**Kick-off: 850 mm hexacopter frame**

Colleges, survey labs and small inspection firms keep asking for a six-rotor airframe that they can equip themselves. We'll sell it bare from our catalogue, 1,000 a year. The buyer adds motors, electronics and battery.

**What it must take**
- Six rotors, evenly spaced, 850 mm between opposite axes, with 15-inch propellers. A forward camera looks out between two rotors.
- Motors with M3 fixings on 16, 19 or 25 mm circles, bases up to 40 mm across, 20 N thrust each. Each has three 4 mm leads, which need cover on their way in.
- Power boards with M3 holes on 30.5 or 45 mm squares, up to 20 mm tall.
- A 1.5 kg battery, 50 mm wide, 90 mm tall and 140 mm long, changed without tools. Battery and instruments together weigh 2 kg.
- 240 mm of free height under the middle of the frame, on flat ground, for a camera.

**Use**
- Take-off mass is 5 kg. It must survive level landings at 3 g, and stand loaded on a 15° slope.
- It works outdoors, on wet grass and gravel.
- Students will build it with ordinary hand tools. Every motor must come out within 1.5° of level about its arm, without measuring.
- Legs break most often. Changing one must not mean opening up the electronics.

**Limits**
- Frame mass: 1.2 kg at most.
- It must go through a 1 m doorway with the propellers off.
- It ships in a parcel of 450 x 300 x 150 mm.
- Factory cost: 120 euros, for a catalogue price near 250.

We're a small maker of drone kits. The budget pays for six moulds at most, and two people do all our bench work.

## Design

## What thrust, landing and slope ask

Six motors at 20 N lift 120 N against a weight of 49 N, so full thrust is a real case. Each arm must carry 20 N at 425 mm from the centre. A level 3 g landing puts 5 x 3 x 9.81 / 2 = 74 N on each of two legs.

Neighbouring rotor axes are also 425 mm apart. A 15-inch propeller is 381 mm across, which leaves 44 mm between tips, so all six arms can lie in one plane. The propellers sweep in to 234 mm from the centre, and the hub has to stay inside that.

## Fixed arms between two flat plates

Folding arms would pack small, but they need six hinges and six locks, each with cost and play. The doorway accepts the full width and the parcel accepts a kit of loose parts, so the arms are fixed.

A moulded hub shell would take a large mould. A single 2 mm plate needs none, but the arm brings 20 x 312 = 6,240 N mm into it. Over a 31 mm wide root that is 6,240 / (31 x 2² / 6) = 302 MPa, too close to the laminate's 450 MPa. I use two 2 mm plates, 26 mm apart, with the arm roots between them. The gap also houses the 20 mm boards. Six webs, one in each side, hold the plates apart between the arms.

The hub is a hexagon, 244 mm across flats and 268 mm over its blunt corners, so it lies flat in the parcel. Forward is the middle of one side, between two arms, and an arrow cut in the top plate shows it.

Sheet and tube come to about 400 cm³. In aluminium they would add roughly 1.15 g/cm³, or 460 g, and take the frame to about 1.4 kg. I choose carbon/epoxy: twill sheet of at least 45 GPa and roll-wrapped tube of at least 60 GPa.

## An arm that comes out level

The arm is a 16 mm tube with a 1 mm wall. From the outer root clamp the lever is 304 mm, so the moment is 6,080 N mm. With the stud holes taken out of the section, the stress is about 44 MPa. The motor rises 20 x 304³ / (3 x 60,000 x 1,331) = 2.3 mm. A 12 x 10 mm tube would be strong enough too, but would move 5.9 mm.

Two split clamps hold the root, 16 mm apart, and two more hold the motor mount, 49 mm apart. One-piece root and mount blocks would need two larger moulds. Instead, one small mould makes every clamp half, 48 to a frame. The halves are glass-filled nylon, PA6-GF30. Their screws close a 0.2 mm seam, which squeezes the tube. Once the halves meet, further torque goes into their solid ends.

Friction alone would leave the student to level each motor by eye. So each half has a 2 mm stud that enters a 2.1 mm hole in the tube. The play is 0.05 mm at 7.5 mm radius, or 0.4° at each end of the arm and 0.8° in all. All the holes in an arm are drilled in one jig.

## The motor's seat

Two like plates of 1.5 mm carbon sheet close each mount, above and below the clamps. Four diagonal slots take M3 screws on all three circles. The tube passes 5 mm below the upper plate, which leaves room for the shaft's end in a 10 mm hole.

## Battery below, camera below that

A battery on top would crowd the controller and masts. I hang it on a 146 x 102 mm tray, 108 mm under the hub. The 90 mm pack then has 18 mm over it for fingers and the strap. It slides in from the end, between standoffs with 77 mm between their feet.

The four standoffs are 5 mm aluminium. If 2 kg is thrown sideways at 3 g, each takes 15 N and bends to about 76 MPa at its threaded end. 6061-T6 yields near 275 MPa. Without preload the M3 stud there would see over 500 MPa, so a tightening torque has to be worked out.

## Legs that lean out and come off

Straight legs under the sockets would stand only 79 mm from the centre line. On a 15° slope the centre of mass would then have to lie below 79 / tan 15° = 295 mm, but the battery's own centre is at 326 mm and the hub is higher still. Splaying the legs by 24° puts the skids 495 mm apart. Fore and aft, the foam on the skids bears out to 137 mm. Even with the centre of mass as high as the top plate, at 419 mm, the frame tips only at 18°.

Splay costs bending. At the socket's mouth the lever is 384 x sin 24° = 156 mm, which gives about 70 MPa in a 16 x 14 mm leg tube. The same tube stock therefore serves arms and legs.

Hanging the legs on the hub's through screws would save parts, but every leg change would open the hub. Each leg has its own nylon socket instead, held from below by four screws in press nuts. The nuts sit on the inside of the bottom plate, so the leg's pull seats them. A leg comes off with its skid once a cross bolt and a pinch screw are undone, and three more screws free it from the skid.

At the foot, a nylon tee joins the leg to a 12 x 10 mm skid tube, 300 mm long. Foam sleeves stand 2.5 mm proud of the tee's barrel and touch the ground first. Soft caps close the skid's ends.

## Five moulds, and flat work for the rest

At 1,000 frames a year, plates are best routed and drilled from sheet. They need no tool, and their inside corners are rounded by 1 mm or more for the cutter. Tubes are sawn, and arms and legs are cross-drilled. Moulds go only to the clamp half, socket, tee, sleeve and cap. The socket's seat is drilled after moulding, because draft would leave the leg loose at one end. The standoffs are headed, then drilled and tapped.

Screws, nuts, washers, press nuts and press studs are bought, all M3 and stainless.

## Ways for leads and boards

Motor leads enter the open outer end of the arm and leave it inside the hub. Three 4 mm leads fit a circle of 8.7 mm, and the bore is 14 mm. The studs are only as long as the wall is thick, so they don't stand in the way. The bottom plate has both board patterns and a 14 mm centre hole for battery leads. The controller sits on the top plate's solid centre.

## Building it upside down

On a flat bench the screws stand on their heads and guide the clamps. Each motor mount is stacked round its tube first. Then come the top plate, its screws, the lower layer of clamp halves, the arms, the other halves and the webs. The bottom plate, with its press nuts and studs already in, closes the hub. Sockets, standoffs, tray and legs follow from below. The skids are bonded into their tees aside.

## Check against the brief

- **Rotors and view:** met; 850 mm, 44 mm between tips, forward view between two arms.
- **Motor fixings, leads, boards:** met, with a catch. The arm blocks the key to the motor's screws from below, so to fit or change a motor, the buyer lifts off the mount's upper plate, bolts the motor to it and puts it back. Flat motor bases over 45 mm would need 2 mm spacers to clear the screw heads.
- **20 N thrust:** even if the holes' edges see five times the tube's 44 MPa, that is 220 of its 450 MPa. I estimate 107 MPa in the hub plates; to be tested.
- **Level within 1.5°:** 0.8° from play, which leaves 0.7° for the drilling jig and the moulded studs' tolerance; to be tested.
- **Battery:** met for size and for changing by strap, which the buyer adds. The 2 kg load is to be tested.
- **Free height:** met; 277 mm under the tray's screw heads. The tray has no hole pattern for a camera, so the buyer straps it on or drills.
- **3 g landing:** the leg tube holds, at 70 of 450 MPa. The nylon socket's stress isn't worked out yet. Of the carbon pieces, the bottom plate is the weak link, at an estimated 130 MPa, and may reach its limit in a hard landing at 1.6 to 1.8 m/s; to be tested. That is harder than the brief's 3 g; if the test bears it out, the plate needs more thickness at the sockets, or the buyer a descent limit.
- **15° slope:** met; 18°.
- **Mass:** estimated at 920 g; to be weighed.
- **Doorway:** met; 909 mm at the widest.
- **Parcel:** the longest piece is 401.5 mm and the hub plates are 268 mm across; trial packing to be done.
- **Leg change:** met. An arm is worse: its studs hold it until the hub is opened. That is the price of arms that need no levelling.
- **Hand tools:** met with two hexagon keys, a 5.5 mm socket and padded pliers for the round standoffs, provided that we press in the nuts and studs and bond the skids before the kit ships. The nylon joints' low torques also call for a small torque driver, which we must pack or ask for.
- **Outdoors:** carbon and stainless steel suit it. The aluminium standoffs touch carbon, so they depend on unbroken anodising, and their ends need a sealant that isn't specified yet. The foam's wear on gravel is to be tested. Damp weakens nylon, so clamps, sockets and tees are to be tested wet.
- **Moulds:** met; five.
- **Bench work:** not timed. Drilling, pressing 12 nuts and studs and bonding two skids per frame must be set against two people's year.
- **Cost:** not costed; to be set against the 120 euros before release. Fixed arms, one clamp for both ends, flat plates and shared tube stock serve it.

design.py (build123d, millimetres) builds the pieces and their assembly, and ends with product, the parts list, where each made piece names the folder of its shop programs. Its other words: bodies: what moves as one, the first standing still; joins: how the copies of a body hold; joints: a tree, each at 0 in the pose drawn; order: each copy with the way it comes from, and how far; carries: the load of its use; yearly: how many are made in a year; spec: the ratings, loads, sizes and flows of such a product; tools: tool points with their payload.

FILE: design.py
"""Carbon hexacopter frame, 850 mm, with fixed arms. Sold bare: the buyer adds motors, boards and battery."""

from math import cos, radians, sin, tan

from build123d import *


# Frame
WHEELBASE = 850
ARMS = 6
ARM_STEP = 360 / ARMS
MOTOR_R = WHEELBASE / 2
SHEET, MOUNT_SHEET = 2, 1.5
HUB_GAP = 26  # between the plates, set by the clamps
LEG_SPAN = 414  # along the leg, from the hub's underside to the skid's axis
LEG_SPLAY = 24
LEG_TOP_X = 79  # where the leg's axis meets the hub
SCREW_HOLE = 3.2  # clearance for M3
ROUTED_R = 1.1  # inside corners of the plates, as the cutter leaves them
DRAFT, LEAD_IN, BLEND_R = 1, 0.5, 1  # of the mouldings
PAYLOAD_KG, THRUST = 2, 20
TAKE_OFF_KG, LANDING_G = 5, 3
DRILL_POINT = 0.3  # height of a 118 degree point, by diameter
# Cut edges of plates and tubes are broken 0.2 by hand, since leads run over them; they are drawn sharp

# Tubes
TUBE_D, TUBE_WALL = 16, 1  # stock carbon tubes, 16 x 14 and 12 x 10
SKID_D, SKID_LENGTH = 12, 300  # the tube lies under tee, sleeves and caps
ARM_OVERRUN = 5  # the tube runs on past the inner clamp
KEY_HOLE = 2.1  # through the arm at each clamp, drilled in one jig

# Clamp half
CLAMP_WIDTH, CLAMP_THICK, CLAMP_EDGE_R = 31, 6, 1
CLAMP_SCREWS = 25  # tightened until the halves meet: 0.5 N m above the nut's drag, and 1 N m does no harm
CLAMP_SQUEEZE = 0.2  # the seam that the screws close, which squeezes tube and webs by as much; drawn before tightening
KEY_D, KEY_LENGTH = 2, TUBE_WALL  # a stud in the seat sets the motor's radius and level, and backs up the friction
SMALL_LEAD_IN = 0.3  # on studs, tabs and screw holes
POCKET_RIM, POCKET_DEPTH, POCKET_R = 1.6, 3, 0.6
ROOT_CLAMPS = (105, 121)  # from the hub's centre
MOUNT_CLAMPS = (-22.5, 26.5)  # from the motor's axis; a flat motor base over 45 across needs 2 mm spacers to clear the screw heads

# Hub plates
HUB_FLAT, HUB_CORNER, HUB_CORNER_R = 122, 134, 3  # from the centre
FRONT = 270  # the side that the arrow points to
RECESS_DEPTH, RECESS_FLOOR, RECESS_MOUTH, RECESS_R = 10, 58, 78, 8
ARM_WINDOW = (22, 12)
SECTOR_INNER, SECTOR_OUTER, SECTOR_ANGLE, SECTOR_START = 25, 42, 45, 45
ARROW_TAIL, ARROW_BARB, ARROW_TIP, ARROW_SHAFT, ARROW_HEAD = 73, 91, 102.5, 9, 32
TRIANGLE = ((10.5, 80), (25, 57), (40.5, 72))
MAST_AT, MAST_HOLE, MAST_ANGLE = (74.5, -1), 5.5, 37.5
MAST_SLOT_FROM, MAST_SLOT_TO, MAST_SLOT_WIDTH = 9.5, 21.5, 4
LEAD_WINDOW_AT, LEAD_WINDOW = (74.5, -27), (22, 9.5)
STRAP_AT, STRAP_PITCH, STRAP_COUNT = (70, 52), 12, 3
STRAP_LENGTH, STRAP_WIDTH, STRAP_ANGLE = 27, 3.5, 113
SIDE_SLOT_AT, SIDE_SLOT = (79, 9), (36, 8)  # bottom plate, out from the centre and along the side
END_WINDOW_Y, END_WINDOW, END_WINDOW_R = 86, (20, 14), 3  # bottom plate
LOWER_SECTOR_INNER, LOWER_SECTOR_OUTER, HUB_LEAD_HOLE = 41, 49, 14  # bottom plate
BOARD_PATTERNS = (30.5, 45)  # standard squares of M3 for power boards
PRESS_NUT_HOLE, PRESS_STUD_HOLE = 4.2, 3  # for M3 press nuts and studs, so that sockets and standoffs come off from below

# Side web
WEB_R = 107  # from the hub's centre, one in each side
WEB_WIDTH = 41  # it is as high as the gap, and the plates pinch it as the clamps close
TAB_WIDTH, TAB_SLOT = 5, (6.5, 2.1)  # the tab's corners meet the slot's round ends
TAB_PITCH = WEB_WIDTH - TAB_WIDTH
WEB_HOLE, WEB_SECTOR_INNER, WEB_SECTOR_OUTER = 5, 5, 9.5

# Motor plate
MOUNT_BULGE, MOUNT_INNER_R, MOUNT_CORNER_R = 36, 30, 2.5
MOUNT_NOTCH_DEPTH, MOUNT_NOTCH_FLOOR, MOUNT_NOTCH_MOUTH = 2.5, 15, 20
SHAFT_HOLE = 10
MOTOR_SLOT_FROM, MOTOR_SLOT_TO = 8, 14  # take M3 motor screws on the standard 16, 19 and 25 mm circles
MOUNT_WINDOW_X, MOUNT_WINDOW = 20.5, (5.5, 11)
TIE_SLOT_R, TIE_SLOT_ANGLE, TIE_SLOT_WIDTH = 27, 34, 2.6

# Battery tray and its standoffs
TRAY_WIDTH, TRAY_LENGTH, TRAY_CORNER_R = 102, 146, 5
TRAY_WAIST, WAIST_FLOOR, WAIST_MOUTH, WAIST_R = 95, 72, 96, 15
TRAY_HOLE, TRAY_SLOT, TRAY_SLOT_PITCH = 13, (38, 6), 60
STANDOFF_PATTERN = (84, 133)
STANDOFF_D, STANDOFF_LENGTH, STANDOFF_CHAMFER = 5, 108, 0.2
FOOT_D, FOOT_RIM, FOOT_HEIGHT = 7, 1.5, 3.5  # the standoff flares where it meets the tray
THREAD_D, THREAD_PITCH = 3, 0.5
TAP_DRILL = THREAD_D - THREAD_PITCH
TAP_DEPTH, TAP_DRILL_DEPTH = 9, 11

# Both ends of a leg: a slit seat that screws pinch shut, a shoulder, and a bolt through the tube
LEG_BORE = 16.05  # without draft: drilled in the socket, moulded on a polished core in the tee
NUT_POCKET, HEAD_POCKET = 5.7, 6.2  # pinch screws take 0.25 N m above the nut's drag (400 N), cross bolts half of that

# Leg socket
BARREL_D = 22
SOCKET_LENGTH, SOCKET_FLOOR, SOCKET_VENT = 30, 5, 13.5
SOCKET_SLIT, SOCKET_SLIT_END, SOCKET_SLIT_R = 2.5, 11, 0.6
FLANGE, FLANGE_OFFSET, FLANGE_THICK, FLANGE_R = (44, 42), -3, 4, 5
FLANGE_SCREWS = [(x, side * y) for x, y in ((14, 16), (-20, 13)) for side in (1, -1)]  # from the leg's axis: it fits one way only; 0.4 N m
FLANGE_TAPER = 0.1  # draft
WASHER_D, WASHER_THICK = 7, 0.5  # ISO 7089 M3, spreads each head's load on the nylon
RIB_THICK, RIB_INSET = 2.5, 1.5
LUG_REACH, LUG_WIDTH = 17.5, 10  # the lugs beside the slit run on to the flange as ribs
PINCH_X, PINCH_Z, PINCH_GRIP = 13, 25, 9
CROSS_BOLT_Z, CROSS_BOLT_GRIP, SPOT_FACE_D = 15, 20, 8

# Skid tee
TEE_HEIGHT, TEE_LENGTH, TEE_D, TEE_SKID_D, TEE_ROOT_D = 30, 46, 22, 17, 15
TEE_CONE, TEE_SHOULDER_R = 10, 2
TEE_FLOOR, TEE_SLIT, TEE_SLIT_END = 7.5, 1.2, 18  # above the skid's axis; a closed ring below the slit holds the leg's end
TEE_SKID_BORE = 12.1  # at the middle; the skid is bonded in with epoxy
EAR_PITCH, EAR_Z, EAR_D, EAR_THICK, EAR_SEAT = 25, 25, 9, 6, 4.5
EAR_SLOPE = 40  # of the ears' undersides, which spreads their load into the wall
TEE_BOLT_Z, TEE_BOLT_SEAT = 12, 9.1  # the bolt through the leg lies flush on both sides

# Skid sleeve and cap
SLEEVE_D, SLEEVE_LENGTH, SLEEVE_START, SLEEVE_EDGE_R = 22, 115, 24, 2
SLEEVE_BORE = 11  # stretched over the skid
GROOVES, GROOVE_PITCH, GROOVE_D, GROOVE_DEPTH = 5, 19, 5, 1.5
CAP_D, CAP_LENGTH, CAP_END, CAP_R = 16, 15, 4, 4.5
CAP_DIMPLE_D, CAP_DIMPLE_DEPTH = 5, 0.5
CAP_BORE, CAP_HOLLOW = 11.8, 1.5  # stretched over the skid; the hollow keeps the dome's wall even
CAP_RINGS, CAP_RING, CAP_RING_R = (3, 7), 0.3, 0.6  # grip rings: places from the skid's end, height, radius

# Worked out
SKID_Z = SLEEVE_D / 2
SKID_X = LEG_TOP_X + LEG_SPAN * sin(radians(LEG_SPLAY))
HUB_Z = SKID_Z + LEG_SPAN * cos(radians(LEG_SPLAY))
ARM_Z = HUB_Z + SHEET + HUB_GAP / 2
TOP_Z = HUB_Z + SHEET + HUB_GAP
TRAY_Z = HUB_Z - STANDOFF_LENGTH - SHEET
ARM_START = ROOT_CLAMPS[0] - CLAMP_THICK / 2 - ARM_OVERRUN
MOUNT_END = MOUNT_CLAMPS[1] + CLAMP_THICK / 2
ARM_LENGTH = MOTOR_R + MOUNT_END - ARM_START
ARM_HOLES = [((0, 0, x - ARM_START), (1, 0, 0)) for x in (*ROOT_CLAMPS, *(MOTOR_R + x for x in MOUNT_CLAMPS))]  # place and direction
LEG_LENGTH = LEG_SPAN - TEE_FLOOR - SOCKET_FLOOR
LEG_HOLES = [((0, 0, LEG_SPAN - CROSS_BOLT_Z - TEE_FLOOR), (0, 1, 0)), ((0, 0, TEE_BOLT_Z - TEE_FLOOR), (1, 0, 0))]
ARM_ANGLES = [k * ARM_STEP for k in range(ARMS)]
SIDE_ANGLES = [angle + ARM_STEP / 2 for angle in ARM_ANGLES]
ROOT_MIDDLE = sum(ROOT_CLAMPS) / 2
CENTRED_ON_BASE = (Align.CENTER, Align.CENTER, Align.MIN)


def corners(size):
    """The four corners of a rectangular pattern."""
    return [(i * size[0] / 2, j * size[1] / 2) for i, j in ((1, 1), (-1, 1), (-1, -1), (1, -1))]


def turned(point, angle):
    return tuple(Vector(*point).rotate(Axis.Z, angle))[:2]


def clamp_holes(stations):
    return [(x, side * CLAMP_SCREWS / 2) for x in stations for side in (1, -1)]


ROOT_HOLES = [turned(hole, angle) for angle in ARM_ANGLES for hole in clamp_holes(ROOT_CLAMPS)]
MOUNT_HOLES = clamp_holes(MOUNT_CLAMPS)
STANDOFF_HOLES = corners(STANDOFF_PATTERN)
SOCKET_HOLES = [turned((LEG_TOP_X + x, y), angle) for angle in (0, 180) for x, y in FLANGE_SCREWS]
BOARD_HOLES = [hole for side in BOARD_PATTERNS for hole in corners((side, side))]
EAR_HOLES = [(EAR_PITCH / 2, EAR_Z), (-EAR_PITCH / 2, EAR_Z)]
TEE_SEATS = [(EAR_HOLES, EAR_SEAT), ([(0, TEE_BOLT_Z)], TEE_BOLT_SEAT)]  # holes, and how far out their heads and nuts bear
SOCKET_SEATS = [((-PINCH_X, -PINCH_Z), PINCH_GRIP / 2), ((0, -CROSS_BOLT_Z), CROSS_BOLT_GRIP / 2)]


def routed_window(points):
    """A window through the given corners, rounded as the cutter leaves them."""
    with BuildSketch() as window:
        with BuildLine():
            Polyline(*points, close=True)
        make_face()
        fillet(window.vertices(), ROUTED_R)
    return window.sketch


def pinwheel(inner, outer, start):
    """Four ring sectors round a solid centre."""
    with BuildSketch() as sector:
        with BuildLine():
            near = CenterArc((0, 0), inner, start, SECTOR_ANGLE)
            far = CenterArc((0, 0), outer, start, SECTOR_ANGLE)
            Line(near @ 0, far @ 0)
            Line(near @ 1, far @ 1)
        make_face()
        fillet(sector.vertices(), ROUTED_R)
    with BuildSketch() as wheel:
        with PolarLocations(0, 4):
            add(sector.sketch)
    return wheel.sketch


def notch(edge, depth, floor, mouth):
    """A recess with sloping flanks, cut into an edge that lies at x = edge."""
    with BuildSketch() as cut:
        Polygon((edge - depth, -floor / 2), (edge + depth, floor / 2 - mouth), (edge + depth, mouth - floor / 2), (edge - depth, floor / 2), align=None)
    return cut.sketch


def hub_blank(recessed=()):
    """What both hub plates share: a hexagon with blunt corners, the clamp screws' holes and the webs' slots."""
    with BuildSketch() as blank:
        RegularPolygon(HUB_FLAT, ARMS, major_radius=False)
        RegularPolygon(HUB_CORNER, ARMS, major_radius=False, rotation=ARM_STEP / 2, mode=Mode.INTERSECT)
        fillet(blank.vertices(), HUB_CORNER_R)
        if recessed:
            rounded = set(blank.vertices())
            for angle in recessed:
                add(notch(HUB_FLAT, RECESS_DEPTH, RECESS_FLOOR, RECESS_MOUTH), rotation=angle, mode=Mode.SUBTRACT)
            fillet([v for v in blank.vertices() if all(v.distance_to(old) > 1 for old in rounded)], RECESS_R)
        with Locations(ROOT_HOLES):
            Circle(SCREW_HOLE / 2, mode=Mode.SUBTRACT)
        with PolarLocations(WEB_R, ARMS, SIDE_ANGLES[0]), GridLocations(0, TAB_PITCH, 1, 2):
            SlotOverall(*TAB_SLOT, rotation=90, mode=Mode.SUBTRACT)
    return blank.sketch


def make_top_plate():
    with BuildSketch() as side_cuts:
        add(routed_window(TRIANGLE))
        with Locations(LEAD_WINDOW_AT):
            RectangleRounded(*LEAD_WINDOW, ROUTED_R)
        with Locations(MAST_AT):  # foot of an antenna mast
            Circle(MAST_HOLE / 2)
            with PolarLocations((MAST_SLOT_FROM + MAST_SLOT_TO) / 2, 4, MAST_ANGLE):
                SlotCenterToCenter(MAST_SLOT_TO - MAST_SLOT_FROM, MAST_SLOT_WIDTH)
        for end in (1, -1):
            with Locations((STRAP_AT[0], end * STRAP_AT[1])), GridLocations(STRAP_PITCH, 0, STRAP_COUNT, 1):
                SlotOverall(STRAP_LENGTH, STRAP_WIDTH, rotation=end * STRAP_ANGLE)
        mirror(about=Plane.YZ)
    barb = [(ARROW_SHAFT / 2, -ARROW_TAIL), (ARROW_SHAFT / 2, -ARROW_BARB), (ARROW_HEAD / 2, -ARROW_BARB)]
    arrow = routed_window([*barb, (0, -ARROW_TIP), *[(-x, y) for x, y in reversed(barb)]])
    with BuildPart() as plate:
        extrude(hub_blank([angle for angle in SIDE_ANGLES if angle != FRONT]), SHEET, dir=(0, 0, 1))
        with BuildSketch():
            with PolarLocations(ROOT_MIDDLE, ARMS):
                RectangleRounded(*ARM_WINDOW, ROUTED_R)
            add(pinwheel(SECTOR_INNER, SECTOR_OUTER, SECTOR_START))
            add(arrow)
            add(side_cuts.sketch)
        extrude(amount=SHEET, both=True, mode=Mode.SUBTRACT)
    return plate.part


def make_bottom_plate():
    with BuildPart() as plate:
        extrude(hub_blank(), SHEET, dir=(0, 0, 1))
        with BuildSketch():  # ways for straps and for the battery's leads
            with Locations(turned(SIDE_SLOT_AT, SIDE_ANGLES[0])):
                SlotOverall(*SIDE_SLOT, rotation=SIDE_ANGLES[0] + 90)
            mirror(about=Plane.YZ)
            mirror(about=Plane.XZ)
            with GridLocations(0, 2 * END_WINDOW_Y, 1, 2):
                RectangleRounded(*END_WINDOW, END_WINDOW_R)
            add(pinwheel(LOWER_SECTOR_INNER, LOWER_SECTOR_OUTER, 0))
            Circle(HUB_LEAD_HOLE / 2)
        extrude(amount=SHEET, both=True, mode=Mode.SUBTRACT)
        with Locations(SOCKET_HOLES):
            Hole(PRESS_NUT_HOLE / 2)
        with Locations(STANDOFF_HOLES):
            Hole(PRESS_STUD_HOLE / 2)
        with Locations(BOARD_HOLES):
            Hole(SCREW_HOLE / 2)
    return plate.part


def make_side_web():
    with BuildPart() as web:
        with BuildSketch() as outline:
            Rectangle(WEB_WIDTH, HUB_GAP)
            with GridLocations(TAB_PITCH, 0, 2, 1):
                Rectangle(TAB_WIDTH, HUB_GAP + 2 * SHEET)
            chamfer([v for v in outline.vertices() if abs(v.Y) > (HUB_GAP + SHEET) / 2], SMALL_LEAD_IN)
            with GridLocations(TAB_PITCH - TAB_WIDTH - 2 * ROUTED_R, HUB_GAP, 2, 2):
                Circle(ROUTED_R, mode=Mode.SUBTRACT)  # reliefs at the tabs' roots
            Circle(WEB_HOLE / 2, mode=Mode.SUBTRACT)
            add(pinwheel(WEB_SECTOR_INNER, WEB_SECTOR_OUTER, SECTOR_START), mode=Mode.SUBTRACT)
        extrude(amount=SHEET)
    return web.part


def make_motor_plate():
    half = CLAMP_WIDTH / 2
    inner = -(MOUNT_INNER_R**2 - half**2) ** 0.5
    with BuildPart() as plate:
        with BuildSketch() as outline:
            with BuildLine():
                ThreePointArc((inner, half), (-MOUNT_INNER_R, 0), (inner, -half))
                for side in (1, -1):
                    ThreePointArc((inner, side * half), ((inner + MOUNT_END) / 2, side * MOUNT_BULGE / 2), (MOUNT_END, side * half))
                Line((MOUNT_END, half), (MOUNT_END, -half))
            make_face()
            add(notch(MOUNT_END, MOUNT_NOTCH_DEPTH, MOUNT_NOTCH_FLOOR, MOUNT_NOTCH_MOUTH), mode=Mode.SUBTRACT)
            fillet(outline.vertices(), MOUNT_CORNER_R)
        extrude(amount=MOUNT_SHEET, dir=(0, 0, 1))
        with BuildSketch():
            Circle(SHAFT_HOLE / 2)
            with PolarLocations((MOTOR_SLOT_FROM + MOTOR_SLOT_TO) / 2, 4, 45):
                SlotCenterToCenter(MOTOR_SLOT_TO - MOTOR_SLOT_FROM, SCREW_HOLE)
            with Locations((MOUNT_WINDOW_X, 0)):
                RectangleRounded(*MOUNT_WINDOW, ROUTED_R)
            with BuildLine(mode=Mode.PRIVATE):
                tie_way = CenterArc((0, 0), TIE_SLOT_R, 180 - TIE_SLOT_ANGLE / 2, TIE_SLOT_ANGLE)
            SlotArc(tie_way, TIE_SLOT_WIDTH)
        extrude(amount=MOUNT_SHEET, both=True, mode=Mode.SUBTRACT)
        with Locations(MOUNT_HOLES):
            Hole(SCREW_HOLE / 2)
    return plate.part


def make_battery_tray():
    with BuildPart() as tray:
        with BuildSketch() as outline:
            RectangleRounded(TRAY_WIDTH, TRAY_LENGTH, TRAY_CORNER_R)
            with PolarLocations(0, 2):
                add(notch(TRAY_WIDTH / 2, (TRAY_WIDTH - TRAY_WAIST) / 2, WAIST_FLOOR, WAIST_MOUTH), mode=Mode.SUBTRACT)
            fillet([v for v in outline.vertices() if abs(v.Y) < WAIST_MOUTH / 2 + 1], WAIST_R)
            Circle(TRAY_HOLE / 2, mode=Mode.SUBTRACT)
            with GridLocations(TRAY_SLOT_PITCH, 0, 2, 1):  # for the battery strap
                SlotOverall(*TRAY_SLOT, rotation=90, mode=Mode.SUBTRACT)
        extrude(amount=SHEET)
        with Locations(STANDOFF_HOLES):
            Hole(SCREW_HOLE / 2)
    return tray.part


def tube(diameter, length):
    with BuildPart() as stock:
        with BuildSketch():
            Circle(diameter / 2)
            Circle(diameter / 2 - TUBE_WALL, mode=Mode.SUBTRACT)
        extrude(amount=length)
    return stock.part


def make_arm_tube():
    with BuildPart() as arm:
        add(tube(TUBE_D, ARM_LENGTH))
        with Locations([Plane(place, z_dir=way) for place, way in ARM_HOLES]):
            Hole(KEY_HOLE / 2)
    return arm.part


def make_skid_tube():
    return tube(SKID_D, SKID_LENGTH)


def make_leg_tube():
    with BuildPart() as leg:
        add(tube(TUBE_D, LEG_LENGTH))
        with Locations([Plane(place, z_dir=way) for place, way in LEG_HOLES]):
            Hole(SCREW_HOLE / 2)  # for the cross bolts of socket and tee
    return leg.part


def make_clamp_half():
    """The tube runs along X through the origin, the plate lies on top, the pocket looks toward -X."""
    top = HUB_GAP / 2
    with BuildPart() as clamp:
        with BuildSketch(Plane.YZ.offset(CLAMP_THICK / 2)):
            with Locations((0, CLAMP_SQUEEZE / 2)):
                Rectangle(CLAMP_WIDTH, top - CLAMP_SQUEEZE / 2, align=(Align.CENTER, Align.MIN))
            Circle(TUBE_D / 2, mode=Mode.SUBTRACT)
        extrude(amount=-CLAMP_THICK)
        draft(clamp.faces().filter_by(Axis.Y), Plane.YZ.offset(CLAMP_THICK / 2), -DRAFT)
        fillet([e for e in clamp.edges().filter_by(Axis.Z) if abs(e.center().Y) > TUBE_D / 2], CLAMP_EDGE_R)
        with BuildSketch(Plane.YZ.offset(-CLAMP_THICK / 2)) as pocket:
            Rectangle(CLAMP_SCREWS - SCREW_HOLE - 2 * POCKET_RIM, top - POCKET_RIM, align=(Align.CENTER, Align.MIN))
            Circle(TUBE_D / 2 + POCKET_RIM, mode=Mode.SUBTRACT)
            fillet(pocket.vertices(), POCKET_R)
        extrude(amount=POCKET_DEPTH, taper=DRAFT, mode=Mode.SUBTRACT)
        with Locations(clamp_holes([0])):
            Cone(SCREW_HOLE / 2, SCREW_HOLE / 2 + top * tan(radians(DRAFT / 2)), top, align=CENTRED_ON_BASE, mode=Mode.SUBTRACT)
        chamfer([edge for face in clamp.faces().filter_by(Plane.XY) for mouth in face.inner_wires() for edge in mouth.edges()], SMALL_LEAD_IN)
        with Locations((0, 0, TUBE_D / 2 - KEY_LENGTH)):
            Cylinder(KEY_D / 2, KEY_LENGTH, align=CENTRED_ON_BASE)
        chamfer(clamp.edges(Select.LAST).filter_by(GeomType.CIRCLE).sort_by(Axis.Z)[0], SMALL_LEAD_IN)
    return clamp.part


FLANGE_PLANE = Plane.XY.rotated((0, LEG_SPLAY, 0))


def gusset(side, reach, thick):
    """A drafted rib of the socket, from reach at the mouth to the flange's end on that side."""
    tip = FLANGE_PLANE.from_local_coords((FLANGE_OFFSET + side * (FLANGE[0] / 2 - RIB_INSET), 0, -FLANGE_THICK / 2))
    with BuildPart() as rib:
        with BuildSketch(Plane.XZ):
            with BuildLine():
                Polyline((0, -SOCKET_LENGTH), (side * reach, -SOCKET_LENGTH), (tip.X, tip.Z), (0, -FLANGE_THICK / 2), close=True)
            make_face()
        extrude(amount=thick / 2, both=True)
        draft(rib.faces().filter_by(Axis.Y), Plane.XY.offset(-SOCKET_LENGTH), -DRAFT / 2)
    return rib.part


def socket_slit(depth):
    """The drafted gap between the socket's lugs, from the mouth up."""
    with BuildPart() as slit:
        with BuildSketch(Plane.YZ) as section:
            with Locations((0, -SOCKET_LENGTH)):
                Trapezoid(SOCKET_SLIT, depth, 90 - DRAFT / 2, align=(Align.CENTER, Align.MIN))
            fillet(section.vertices().group_by(Axis.Y)[-1], SOCKET_SLIT_R)
        extrude(amount=-FLANGE[0])
    return slit.part


def make_leg_socket():
    """Hidden under the hub. Z is the leg's axis, +X looks outboard, and the flange's top face passes through the origin."""
    mouth = Plane.XY.offset(-SOCKET_LENGTH)
    rise = SOCKET_LENGTH + FLANGE[0] / 2
    flange_drop = FLANGE_THICK / cos(radians(LEG_SPLAY))
    with BuildPart() as ribs:
        add(gusset(-1, LUG_REACH, LUG_WIDTH))
        add(socket_slit(rise), mode=Mode.SUBTRACT)
        add(gusset(1, BARREL_D / 2 - RIB_INSET, RIB_THICK))
    with BuildPart() as socket:
        with BuildSketch(FLANGE_PLANE), Locations((FLANGE_OFFSET, 0)):
            RectangleRounded(*FLANGE, FLANGE_R)
        with BuildSketch(Pos(0, 0, -flange_drop) * FLANGE_PLANE.location), Locations((FLANGE_OFFSET, 0)):
            RectangleRounded(FLANGE[0] - 2 * FLANGE_TAPER, FLANGE[1] - 2 * FLANGE_TAPER, FLANGE_R - FLANGE_TAPER)
        loft(ruled=True)
        with BuildSketch(mouth):
            Circle(BARREL_D / 2)
        extrude(amount=rise, taper=-DRAFT)
        split(bisect_by=FLANGE_PLANE, keep=Keep.BOTTOM)
        underside = socket.faces().filter_by(FLANGE_PLANE).sort_by(Axis.Z)[0]
        fillet(underside.inner_wires()[0].edges(), BLEND_R)
        add(ribs.part)
        with Locations(mouth):
            Cylinder(LEG_BORE / 2, SOCKET_LENGTH - SOCKET_FLOOR, align=CENTRED_ON_BASE, mode=Mode.SUBTRACT)
        with Locations((0, 0, -SOCKET_FLOOR)):  # the drill's cone, on which the tube's end seats
            Cone(LEG_BORE / 2, 0, LEG_BORE * DRILL_POINT, align=CENTRED_ON_BASE, mode=Mode.SUBTRACT)
        with BuildSketch(Plane.XY.offset(-SOCKET_FLOOR)):
            Circle(SOCKET_VENT / 2)
        extrude(amount=rise, taper=DRAFT, mode=Mode.SUBTRACT)
        chamfer(socket.faces().sort_by(Axis.Z)[0].inner_wires()[0].edges(), LEAD_IN)
        add(socket_slit(SOCKET_LENGTH - SOCKET_SLIT_END), mode=Mode.SUBTRACT)
        for place, seat in SOCKET_SEATS:
            with BuildSketch(Plane.XZ), Locations(place):
                Circle(SCREW_HOLE / 2)
            extrude(amount=seat, both=True, mode=Mode.SUBTRACT)
            for side in (1, -1):
                with BuildSketch(Plane.XZ.offset(side * seat)), Locations(place):
                    Circle(SPOT_FACE_D / 2)
                extrude(amount=side * FLANGE_THICK, mode=Mode.SUBTRACT)
        with BuildSketch(FLANGE_PLANE), Locations(FLANGE_SCREWS):
            Circle(SCREW_HOLE / 2)
        extrude(amount=-FLANGE_THICK, mode=Mode.SUBTRACT)
    return socket.part


def make_skid_tee():
    """The skid runs along Y through the origin and the leg along Z; heads lie toward +X, and nuts are trapped toward -X."""
    with BuildPart() as tee:
        with BuildSketch(Plane.XZ) as section:
            Polygon((0, 0), (TEE_ROOT_D / 2, 0), (TEE_D / 2, TEE_CONE), (TEE_D / 2, TEE_HEIGHT), (0, TEE_HEIGHT), align=None)
            fillet(section.vertices().group_by(Axis.X)[-1].sort_by(Axis.Y)[0], TEE_SHOULDER_R)
        revolve(axis=Axis.Z)
        Cylinder(TEE_SKID_D / 2, TEE_LENGTH, rotation=(90, 0, 0))
        fillet(tee.edges(Select.NEW).filter_by(GeomType.BSPLINE), BLEND_R)
        with BuildSketch(Plane.YZ):
            with BuildLine():
                ear = CenterArc((EAR_PITCH / 2, EAR_Z), EAR_D / 2, -EAR_SLOPE, 90 + EAR_SLOPE)
                slope = PolarLine(ear @ 0, EAR_PITCH / 2, 270 - EAR_SLOPE)
                Polyline(slope @ 1, (0, (slope @ 1).Y), (0, (ear @ 1).Y), ear @ 1)
            make_face()
            mirror(about=Plane.YZ)
        extrude(amount=EAR_THICK, both=True, taper=DRAFT)
        with BuildSketch(Plane.XZ):
            Circle(TEE_SKID_BORE / 2)
        extrude(amount=TEE_LENGTH / 2, both=True, taper=-DRAFT / 2, mode=Mode.SUBTRACT)
        with Locations((0, 0, TEE_FLOOR)):
            Cylinder(LEG_BORE / 2, TEE_HEIGHT, align=CENTRED_ON_BASE, mode=Mode.SUBTRACT)
        chamfer(tee.faces().sort_by(Axis.Z)[-1].inner_wires()[0].edges(), LEAD_IN)
        with BuildSketch(Plane.XZ), Locations((0, TEE_HEIGHT)):
            SlotOverall(2 * (TEE_HEIGHT - TEE_SLIT_END), TEE_SLIT, rotation=90)
        extrude(amount=TEE_LENGTH / 2, both=True, mode=Mode.SUBTRACT)
        for holes, seat in TEE_SEATS:
            with BuildSketch(Plane.YZ), Locations(holes):
                Circle(SCREW_HOLE / 2)
            extrude(amount=seat, both=True, mode=Mode.SUBTRACT)
            with BuildSketch(Plane.YZ.offset(seat)), Locations(holes):
                Circle(HEAD_POCKET / 2)
            extrude(amount=TEE_D / 2, taper=-DRAFT, mode=Mode.SUBTRACT)
            with BuildSketch(Plane.YZ.offset(-seat)), Locations(holes):
                RegularPolygon(NUT_POCKET / 2, 6, major_radius=False, rotation=30)
            extrude(amount=TEE_D / 2, dir=(-1, 0, 0), taper=-DRAFT, mode=Mode.SUBTRACT)
    return tee.part


def standoff_profile():
    """Radius and height of the standoff's outside, from the foot up."""
    body, foot = STANDOFF_D / 2, FOOT_D / 2
    return [
        (0, 0), (foot - STANDOFF_CHAMFER, 0), (foot, STANDOFF_CHAMFER), (foot, FOOT_RIM), (body, FOOT_HEIGHT),
        (body, STANDOFF_LENGTH - STANDOFF_CHAMFER), (body - STANDOFF_CHAMFER, STANDOFF_LENGTH), (0, STANDOFF_LENGTH),
    ]


def make_tray_standoff():
    with BuildPart() as standoff:
        with BuildSketch(Plane.XZ):
            Polygon(*standoff_profile(), align=None)
        revolve(axis=Axis.Z)
        with BuildSketch(Plane.XZ):
            Polygon((0, 0), (THREAD_D / 2, 0), (THREAD_D / 2, TAP_DEPTH), (TAP_DRILL / 2, TAP_DEPTH), (TAP_DRILL / 2, TAP_DRILL_DEPTH), (0, TAP_DRILL_DEPTH + TAP_DRILL * DRILL_POINT), align=None)
        hole = revolve(axis=Axis.Z, mode=Mode.SUBTRACT)
        mirror(hole, about=Plane.XY.offset(STANDOFF_LENGTH / 2), mode=Mode.SUBTRACT)
    return standoff.part


def make_skid_sleeve():
    with BuildPart() as sleeve:
        with BuildSketch(Plane.XZ) as section:
            with Locations((SLEEVE_BORE / 2, 0)):
                Rectangle((SLEEVE_D - SLEEVE_BORE) / 2, SLEEVE_LENGTH, align=(Align.MIN, Align.CENTER))
            fillet(section.vertices().group_by(Axis.X)[-1], SLEEVE_EDGE_R)
            with Locations((SLEEVE_D / 2 - GROOVE_DEPTH + GROOVE_D / 2, 0)), GridLocations(0, GROOVE_PITCH, 1, GROOVES):
                Circle(GROOVE_D / 2, mode=Mode.SUBTRACT)
        revolve(axis=Axis.Z)
    return sleeve.part


def make_skid_cap():
    """The skid's end lies at the origin, and the cap is open toward -Z."""
    with BuildPart() as cap:
        with BuildSketch(Plane.XY.offset(CAP_END - CAP_LENGTH)):
            Circle(CAP_D / 2)
        extrude(amount=CAP_LENGTH, taper=DRAFT / 2)
        fillet(cap.edges().sort_by(Axis.Z)[-1], CAP_R)
        with Locations((0, 0, CAP_END - CAP_DIMPLE_DEPTH)):
            Cone(CAP_DIMPLE_D / 2 - CAP_DIMPLE_DEPTH, CAP_DIMPLE_D / 2, CAP_DIMPLE_DEPTH, align=CENTRED_ON_BASE, mode=Mode.SUBTRACT)
        Cylinder(CAP_BORE / 2, CAP_LENGTH, align=(Align.CENTER, Align.CENTER, Align.MAX), mode=Mode.SUBTRACT)
        chamfer(cap.faces().sort_by(Axis.Z)[0].inner_wires()[0].edges(), LEAD_IN)
        Cone(SKID_D / 2 - TUBE_WALL, SKID_D / 2 - TUBE_WALL - CAP_HOLLOW, CAP_HOLLOW, align=CENTRED_ON_BASE, mode=Mode.SUBTRACT)
        with Locations([(0, 0, -z) for z in CAP_RINGS]):
            Torus(CAP_BORE / 2 - CAP_RING + CAP_RING_R, CAP_RING_R)
    return cap.part


def screw(length, head_d, head_height, key, domed):
    """An M3 hexagon socket screw: ISO 7380 if domed, else ISO 4762."""
    with BuildPart() as body:
        with BuildSketch(Plane.XZ):
            with BuildLine():
                rim, crown = ((head_d / 2, 0.25), (1.2, head_height)) if domed else ((head_d / 2, head_height - 0.3), (head_d / 2 - 0.3, head_height))
                Polyline(crown, (0, head_height), (0, -length), (THREAD_D / 2 - 0.35, -length), (THREAD_D / 2, 0.35 - length), (THREAD_D / 2, 0), (head_d / 2, 0), rim)
                RadiusArc(crown, rim, 3 if domed else 0.3)
            make_face()
        revolve(axis=Axis.Z)
        with BuildSketch(Plane.XY.offset(head_height)):
            RegularPolygon(key / 2, 6, major_radius=False)
        extrude(amount=-head_height * 0.6, mode=Mode.SUBTRACT)
    return body.part


def make_clamp_screw():
    return screw(35, 5.7, 1.65, 2, domed=True)


def make_tray_screw():
    return screw(8, 5.7, 1.65, 2, domed=True)


def make_socket_screw():
    return screw(10, 5.5, 3, 2.5, domed=False)


def make_pinch_screw():
    return screw(14, 5.5, 3, 2.5, domed=False)


def make_cross_bolt():
    return screw(25, 5.5, 3, 2.5, domed=False)


def make_tee_bolt():
    return screw(20, 5.7, 1.65, 2, domed=True)


def make_thin_nut():
    """ISO 4035 M3."""
    with BuildPart() as nut:
        with BuildSketch():
            RegularPolygon(5.5 / 2, 6, major_radius=False)
        extrude(amount=1.5)
        Hole(THREAD_D / 2)
    return nut.part


def make_press_nut():
    """M3, standing on the plate with its shank in the hole."""
    with BuildPart() as nut:
        Cylinder(6.3 / 2, 1.5, align=CENTRED_ON_BASE)
        Cylinder(PRESS_NUT_HOLE / 2, 0.9, align=(Align.CENTER, Align.CENTER, Align.MAX))
        Hole(THREAD_D / 2)
    return nut.part


def make_press_stud():
    """M3 x 10; its head lies flush with the plate and is left off"""
    with BuildPart() as stud:
        Cylinder(THREAD_D / 2, 10, align=CENTRED_ON_BASE)
        chamfer(stud.edges().sort_by(Axis.Z)[-1], 0.35)
    return stud.part


def make_lock_nut():
    """ISO 10511 M3."""
    with BuildPart() as nut:
        with BuildSketch():
            RegularPolygon(5.5 / 2, 6, major_radius=False)
        extrude(amount=2.4)
        Cylinder(5.2 / 2, 4, align=CENTRED_ON_BASE)
        fillet(nut.edges().sort_by(Axis.Z)[-1], 0.6)
        Hole(THREAD_D / 2)
    return nut.part


def make_washer():
    """ISO 7089 M3."""
    with BuildPart() as washer:
        Cylinder(WASHER_D / 2, WASHER_THICK, align=CENTRED_ON_BASE)
        Hole(SCREW_HOLE / 2)
    return washer.part

# Places
OVER = Rot(180, 0, 0)
ARM_PLACES = [Rot(0, 0, angle) * Pos(0, 0, ARM_Z) for angle in ARM_ANGLES]
ROOT_PLACES = [arm * Pos(x, 0, 0) for arm in ARM_PLACES for x in ROOT_CLAMPS]
MOUNT_PLACES = [arm * Pos(MOTOR_R + x, 0, 0) for arm in ARM_PLACES for x in MOUNT_CLAMPS]
CLAMP_PLACES = ROOT_PLACES + MOUNT_PLACES
CLAMP_BOLTS = [  # each bolt's axis, and half the stack that it grips
    (clamp * Pos(*hole), HUB_GAP / 2 + sheet)
    for clamps, sheet in ((ROOT_PLACES, SHEET), (MOUNT_PLACES, MOUNT_SHEET))
    for clamp in clamps
    for hole in clamp_holes([0])
]
LEG_PLACES = [Rot(0, 0, angle) * Pos(SKID_X, 0, SKID_Z) * Rot(0, -LEG_SPLAY, 0) for angle in (0, 180)]
SKID_END_PLACES = [leg * Rot(angle, 0, 0) for leg in LEG_PLACES for angle in (90, -90)]
SOCKET_PLACES = [leg * Pos(0, 0, LEG_SPAN) for leg in LEG_PLACES]
PINCH_PLACES = [socket * Pos(-PINCH_X, 0, -PINCH_Z) * Rot(90, 0, 0) for socket in SOCKET_PLACES]
CROSS_BOLT_PLACES = [socket * Pos(0, 0, -CROSS_BOLT_Z) * Rot(90, 0, 0) for socket in SOCKET_PLACES]
EAR_PLACES = [leg * Pos(0, y, z) * Rot(0, 90, 0) for leg in LEG_PLACES for y, z in EAR_HOLES]
TEE_BOLT_PLACES = [leg * Pos(0, 0, TEE_BOLT_Z) * Rot(0, 90, 0) for leg in LEG_PLACES]

if __name__ == "__main__":
    top_plate, bottom_plate, side_web, motor_plate = make_top_plate(), make_bottom_plate(), make_side_web(), make_motor_plate()
    battery_tray, tray_standoff = make_battery_tray(), make_tray_standoff()
    arm_tube, leg_tube, skid_tube = make_arm_tube(), make_leg_tube(), make_skid_tube()
    clamp_half, leg_socket, skid_tee = make_clamp_half(), make_leg_socket(), make_skid_tee()
    skid_sleeve, skid_cap, washer = make_skid_sleeve(), make_skid_cap(), make_washer()
    clamp_screw, tray_screw, socket_screw, pinch_screw = make_clamp_screw(), make_tray_screw(), make_socket_screw(), make_pinch_screw()
    cross_bolt, tee_bolt, press_stud = make_cross_bolt(), make_tee_bolt(), make_press_stud()
    lock_nut, thin_nut, press_nut = make_lock_nut(), make_thin_nut(), make_press_nut()
    assembly = Compound(children=[
        Pos(0, 0, HUB_Z) * bottom_plate,  # Bottom plate-1
        Pos(0, 0, TOP_Z) * top_plate,  # Top plate-1
        *[Rot(0, 0, angle) * Plane.YZ.offset(WEB_R - SHEET / 2).location * Pos(0, ARM_Z) * side_web for angle in SIDE_ANGLES],  # Side web
        *[arm * Pos(ARM_START, 0, 0) * Rot(0, 90, 0) * arm_tube for arm in ARM_PLACES],  # Arm tube
        *[clamp * OVER * clamp_half for clamp in CLAMP_PLACES],  # Clamp half
        *[clamp * clamp_half for clamp in CLAMP_PLACES],  # Clamp half
        *[arm * Pos(MOTOR_R, 0, z) * motor_plate for z in (-HUB_GAP / 2 - MOUNT_SHEET, HUB_GAP / 2) for arm in ARM_PLACES],  # Motor plate
        *[place * Pos(0, 0, half) * clamp_screw for place, half in CLAMP_BOLTS],  # Clamp screw
        *[place * Pos(0, 0, -half) * OVER * lock_nut for place, half in CLAMP_BOLTS],  # Lock nut
        *[Pos(x, y, HUB_Z + SHEET) * OVER * press_stud for x, y in STANDOFF_HOLES],  # Press stud
        *[Pos(x, y, TRAY_Z + SHEET) * tray_standoff for x, y in STANDOFF_HOLES],  # Tray standoff
        Pos(0, 0, TRAY_Z) * battery_tray,  # Battery tray-1
        *[Pos(x, y, TRAY_Z) * OVER * tray_screw for x, y in STANDOFF_HOLES],  # Tray screw with thread lock
        *[Pos(x, y, HUB_Z + SHEET) * press_nut for x, y in SOCKET_HOLES],  # Press nut
        *[socket * leg_socket for socket in SOCKET_PLACES],  # Leg socket
        *[Pos(x, y, HUB_Z - FLANGE_THICK) * OVER * washer for x, y in SOCKET_HOLES],  # Washer
        *[Pos(x, y, HUB_Z - FLANGE_THICK - WASHER_THICK) * OVER * socket_screw for x, y in SOCKET_HOLES],  # Socket screw with thread lock
        *[leg * Pos(0, 0, TEE_FLOOR) * leg_tube for leg in LEG_PLACES],  # Leg tube
        *[place * Pos(0, 0, CROSS_BOLT_GRIP / 2) * cross_bolt for place in CROSS_BOLT_PLACES],  # Cross bolt
        *[place * Pos(0, 0, -CROSS_BOLT_GRIP / 2) * OVER * lock_nut for place in CROSS_BOLT_PLACES],  # Lock nut
        *[place * Pos(0, 0, PINCH_GRIP / 2) * pinch_screw for place in PINCH_PLACES],  # Pinch screw
        *[place * Pos(0, 0, -PINCH_GRIP / 2) * OVER * lock_nut for place in PINCH_PLACES],  # Lock nut
        *[leg * skid_tee for leg in LEG_PLACES],  # Skid tee
        *[place * Pos(0, 0, EAR_SEAT) * pinch_screw for place in EAR_PLACES],  # Pinch screw
        *[place * Pos(0, 0, -EAR_SEAT) * OVER * lock_nut for place in EAR_PLACES],  # Lock nut
        *[place * Pos(0, 0, TEE_BOLT_SEAT) * tee_bolt for place in TEE_BOLT_PLACES],  # Tee bolt with thread lock
        *[place * Pos(0, 0, -TEE_BOLT_SEAT) * OVER * thin_nut for place in TEE_BOLT_PLACES],  # Thin nut
        *[leg * Rot(90, 0, 0) * Pos(0, 0, -SKID_LENGTH / 2) * skid_tube for leg in LEG_PLACES],  # Skid tube
        *[end * Pos(0, 0, SLEEVE_START + SLEEVE_LENGTH / 2) * skid_sleeve for end in SKID_END_PLACES],  # Skid sleeve
        *[end * Pos(0, 0, SKID_LENGTH / 2) * skid_cap for end in SKID_END_PLACES],  # Skid cap
    ])


def copies(name, first, count=1):
    return [f"{name}-{first + k}" for k in range(count)]


def put(names, way, travel):
    return {"put": names, "from": [round(v, 4) for v in way], "travel": travel}


def axis_of(place, local):
    return tuple((place * Pos(*local)).position - place.position)


UP, DOWN = (0, 0, 1), (0, 0, -1)
ROOTS, CLAMPS = len(ROOT_PLACES), len(CLAMP_PLACES)
LEGS, SOCKET_SCREWS, STANDOFFS = len(LEG_PLACES), len(SOCKET_HOLES), len(STANDOFF_HOLES)
CROSS_NUT = len(CLAMP_BOLTS) + 1
PINCH_NUT = CROSS_NUT + LEGS
EAR_NUT = PINCH_NUT + LEGS


def arm_group(k):
    """A motor mount is stacked upside down on its four screws, round the end of its tube."""
    clamp, bolt = ROOTS + 2 * k + 1, 2 * ROOTS + 4 * k + 1
    return {"group": f"arm {k + 1}", "steps": [
        {"put": copies("Motor plate", ARMS + k + 1)},
        put(copies("Clamp screw", bolt, 4), UP, 40),
        put(copies("Clamp half", CLAMPS + clamp, 2), DOWN, 40),
        put(copies("Arm tube", k + 1), DOWN, 35),
        put(copies("Clamp half", clamp, 2), DOWN, 25),
        put(copies("Motor plate", k + 1), DOWN, 15),
        put(copies("Lock nut", bolt, 4), DOWN, 10),
    ]}


def leg_steps(k):
    """The leg is bolted and pinched in its socket; the skid is bonded into its tee aside, and goes on like the leg."""
    leg, ears = LEG_PLACES[k], len(EAR_HOLES)
    below, out, inward, fore, aft = (axis_of(leg, way) for way in (DOWN, (1, 0, 0), (-1, 0, 0), (0, -1, 0), (0, 1, 0)))
    return [
        put(copies("Leg tube", k + 1), below, 40),
        put(copies("Cross bolt", k + 1) + copies("Pinch screw", k + 1), fore, 30),
        put(copies("Lock nut", CROSS_NUT + k) + copies("Lock nut", PINCH_NUT + k), aft, 10),
        {"group": f"skid {k + 1}", "steps": [
            {"put": copies("Skid tee", k + 1)},
            put(copies("Skid tube", k + 1), fore, 180),
            put(copies("Skid sleeve", 2 * k + 1), fore, 130),
            put(copies("Skid sleeve", 2 * k + 2), aft, 130),
            put(copies("Skid cap", 2 * k + 1), fore, 15),
            put(copies("Skid cap", 2 * k + 2), aft, 15),
        ]},
        put([f"@skid {k + 1}"], below, 30),
        put(copies("Thin nut", k + 1) + copies("Lock nut", EAR_NUT + ears * k, ears), inward, 15),
        put(copies("Tee bolt with thread lock", k + 1) + copies("Pinch screw", LEGS + 1 + ears * k, ears), out, 25),
    ]


CARBON = {"material": "phenolic laminate", "finish": "#3a3b3d plastic"}
CARBON_SHEET = {**CARBON, "stock": "3K twill carbon/epoxy sheet, plies 0/90 and +-45, thickness +-0.1, at least 45 GPa and 450 MPa"}
CARBON_TUBE = {**CARBON, "stock": "roll-wrapped carbon/epoxy tube, 3K twill over lengthwise plies, ground to +-0.05, at least 60 GPa and 450 MPa"}
NYLON = {"material": "PA6-GF30", "finish": "black plastic"}

product = {
    "name": "Carbon hexacopter frame, 850 mm",
    "yearly": 1000,
    "pieces": {
        "Top plate": {"folder": "top_plate", **CARBON_SHEET},
        "Bottom plate": {"folder": "bottom_plate", **CARBON_SHEET},
        "Side web": {"folder": "side_web", **CARBON_SHEET},
        "Motor plate": {"folder": "motor_plate", **CARBON_SHEET},
        "Battery tray": {"folder": "battery_tray", **CARBON_SHEET},
        "Arm tube": {"folder": "arm_tube", **CARBON_TUBE},
        "Leg tube": {"folder": "leg_tube", **CARBON_TUBE},
        "Skid tube": {"folder": "skid_tube", **CARBON_TUBE},
        "Clamp half": {"folder": "clamp_half", **NYLON},
        "Leg socket": {"folder": "leg_socket", **NYLON},
        "Skid tee": {"folder": "skid_tee", **NYLON},
        "Tray standoff": {"folder": "tray_standoff", "material": "aluminium 6061-T6", "finish": "black anodised"},
        "Skid sleeve": {"folder": "skid_sleeve", "material": "foam", "finish": "black rubber"},
        "Skid cap": {"folder": "skid_cap", "material": "TPE", "finish": "black plastic"},
        "Clamp screw": {"bought": "ISO7380 M3x35", "finish": "stainless steel"},
        "Tray screw with thread lock": {"bought": "ISO7380 M3x8", "finish": "stainless steel"},
        "Socket screw with thread lock": {"bought": "ISO4762 M3x10", "finish": "stainless steel"},
        "Pinch screw": {"bought": "ISO4762 M3x14", "finish": "stainless steel"},
        "Tee bolt with thread lock": {"bought": "ISO7380 M3x20", "finish": "stainless steel"},
        "Cross bolt": {"bought": "ISO4762 M3x25", "finish": "stainless steel"},
        "Lock nut": {"bought": "ISO10511 M3", "material": "stainless steel 304", "finish": "blackened steel"},  # A2, black oxide
        "Thin nut": {"bought": "ISO4035 M3", "material": "stainless steel 304", "finish": "blackened steel"},
        "Press nut": {"bought": "CLINCH M3", "finish": "stainless steel"},  # both of the broaching type, for laminate
        "Press stud": {"bought": "STUD M3x10", "finish": "stainless steel"},  # the standoff goes on with thread lock
        "Washer": {"bought": "ISO7089 M3", "finish": "stainless steel"},
    },
    "bodies": {"frame": ["Bottom plate-1"]},
    "joins": [
        *[[copy, "Bottom plate-1", "press"] for copy in copies("Press nut", 1, SOCKET_SCREWS) + copies("Press stud", 1, STANDOFFS)],
        *[[f"{name}-{k + 1}", f"Leg tube-{k + 1}", "clamp"] for k in range(LEGS) for name in ("Leg socket", "Skid tee")],
        *[[f"Skid tee-{k + 1}", f"Skid tube-{k + 1}", "glue"] for k in range(LEGS)],
        *[[f"{name}-{k + 1}", f"Skid tube-{k // 2 + 1}", "press"] for k in range(4) for name in ("Skid sleeve", "Skid cap")],  # soft pieces stretched on by hand
    ],
    "joints": [],  # the bare frame is rigid: the six rotor axes come with the buyer's motors
    # The frame is built upside down on a flat bench: the screws stand on their heads and pilot the clamps, and each arm rests on its mount
    "order": [
        *[arm_group(k) for k in range(ARMS)],
        {"group": "bottom plate", "steps": [
            {"put": ["Bottom plate-1"]},
            put(copies("Press nut", 1, SOCKET_SCREWS) + copies("Press stud", 1, STANDOFFS), UP, 15),
        ]},
        {"put": ["Top plate-1"]},
        put(copies("Clamp screw", 1, 2 * ROOTS), UP, 40),
        put(copies("Clamp half", CLAMPS + 1, ROOTS), DOWN, 40),
        *[put([f"@arm {k + 1}"], DOWN, 35) for k in range(ARMS)],
        put(copies("Clamp half", 1, ROOTS), DOWN, 25),
        put(copies("Side web", 1, ARMS), DOWN, 30),
        put(["@bottom plate"], DOWN, 15),
        put(copies("Lock nut", 1, 2 * ROOTS), DOWN, 10),
        put(copies("Leg socket", 1, LEGS), DOWN, 20),
        put(copies("Washer", 1, SOCKET_SCREWS), DOWN, 10),
        put(copies("Socket screw with thread lock", 1, SOCKET_SCREWS), DOWN, 20),
        put(copies("Tray standoff", 1, STANDOFFS), DOWN, 20),
        put(["Battery tray-1"], DOWN, 20),
        put(copies("Tray screw with thread lock", 1, STANDOFFS), DOWN, 15),
        *leg_steps(0),
        *leg_steps(1),
    ],
    "tools": [{"on": "Battery tray-1", "at": [0, 0, TRAY_Z + SHEET], "payload_kg": PAYLOAD_KG}],
    "carries": [{"on": ["Battery tray-1"], "newtons": PAYLOAD_KG * 9.81}],
    "spec": {
        "grams": 920,
        "size": [909, 802, 421],
        "use": "outdoor",
        "loads": [
            {"on": f"Motor plate-{ARMS + 1}", "newtons": THRUST, "way": UP, "at": [MOTOR_R, 0, TOP_Z + MOUNT_SHEET]},
            {"on": "Leg socket-1", "newtons": round(TAKE_OFF_KG * LANDING_G * 9.81 / LEGS), "way": DOWN, "at": [LEG_TOP_X, 0, HUB_Z]},  # a leg's share of a landing
        ],
    },
}
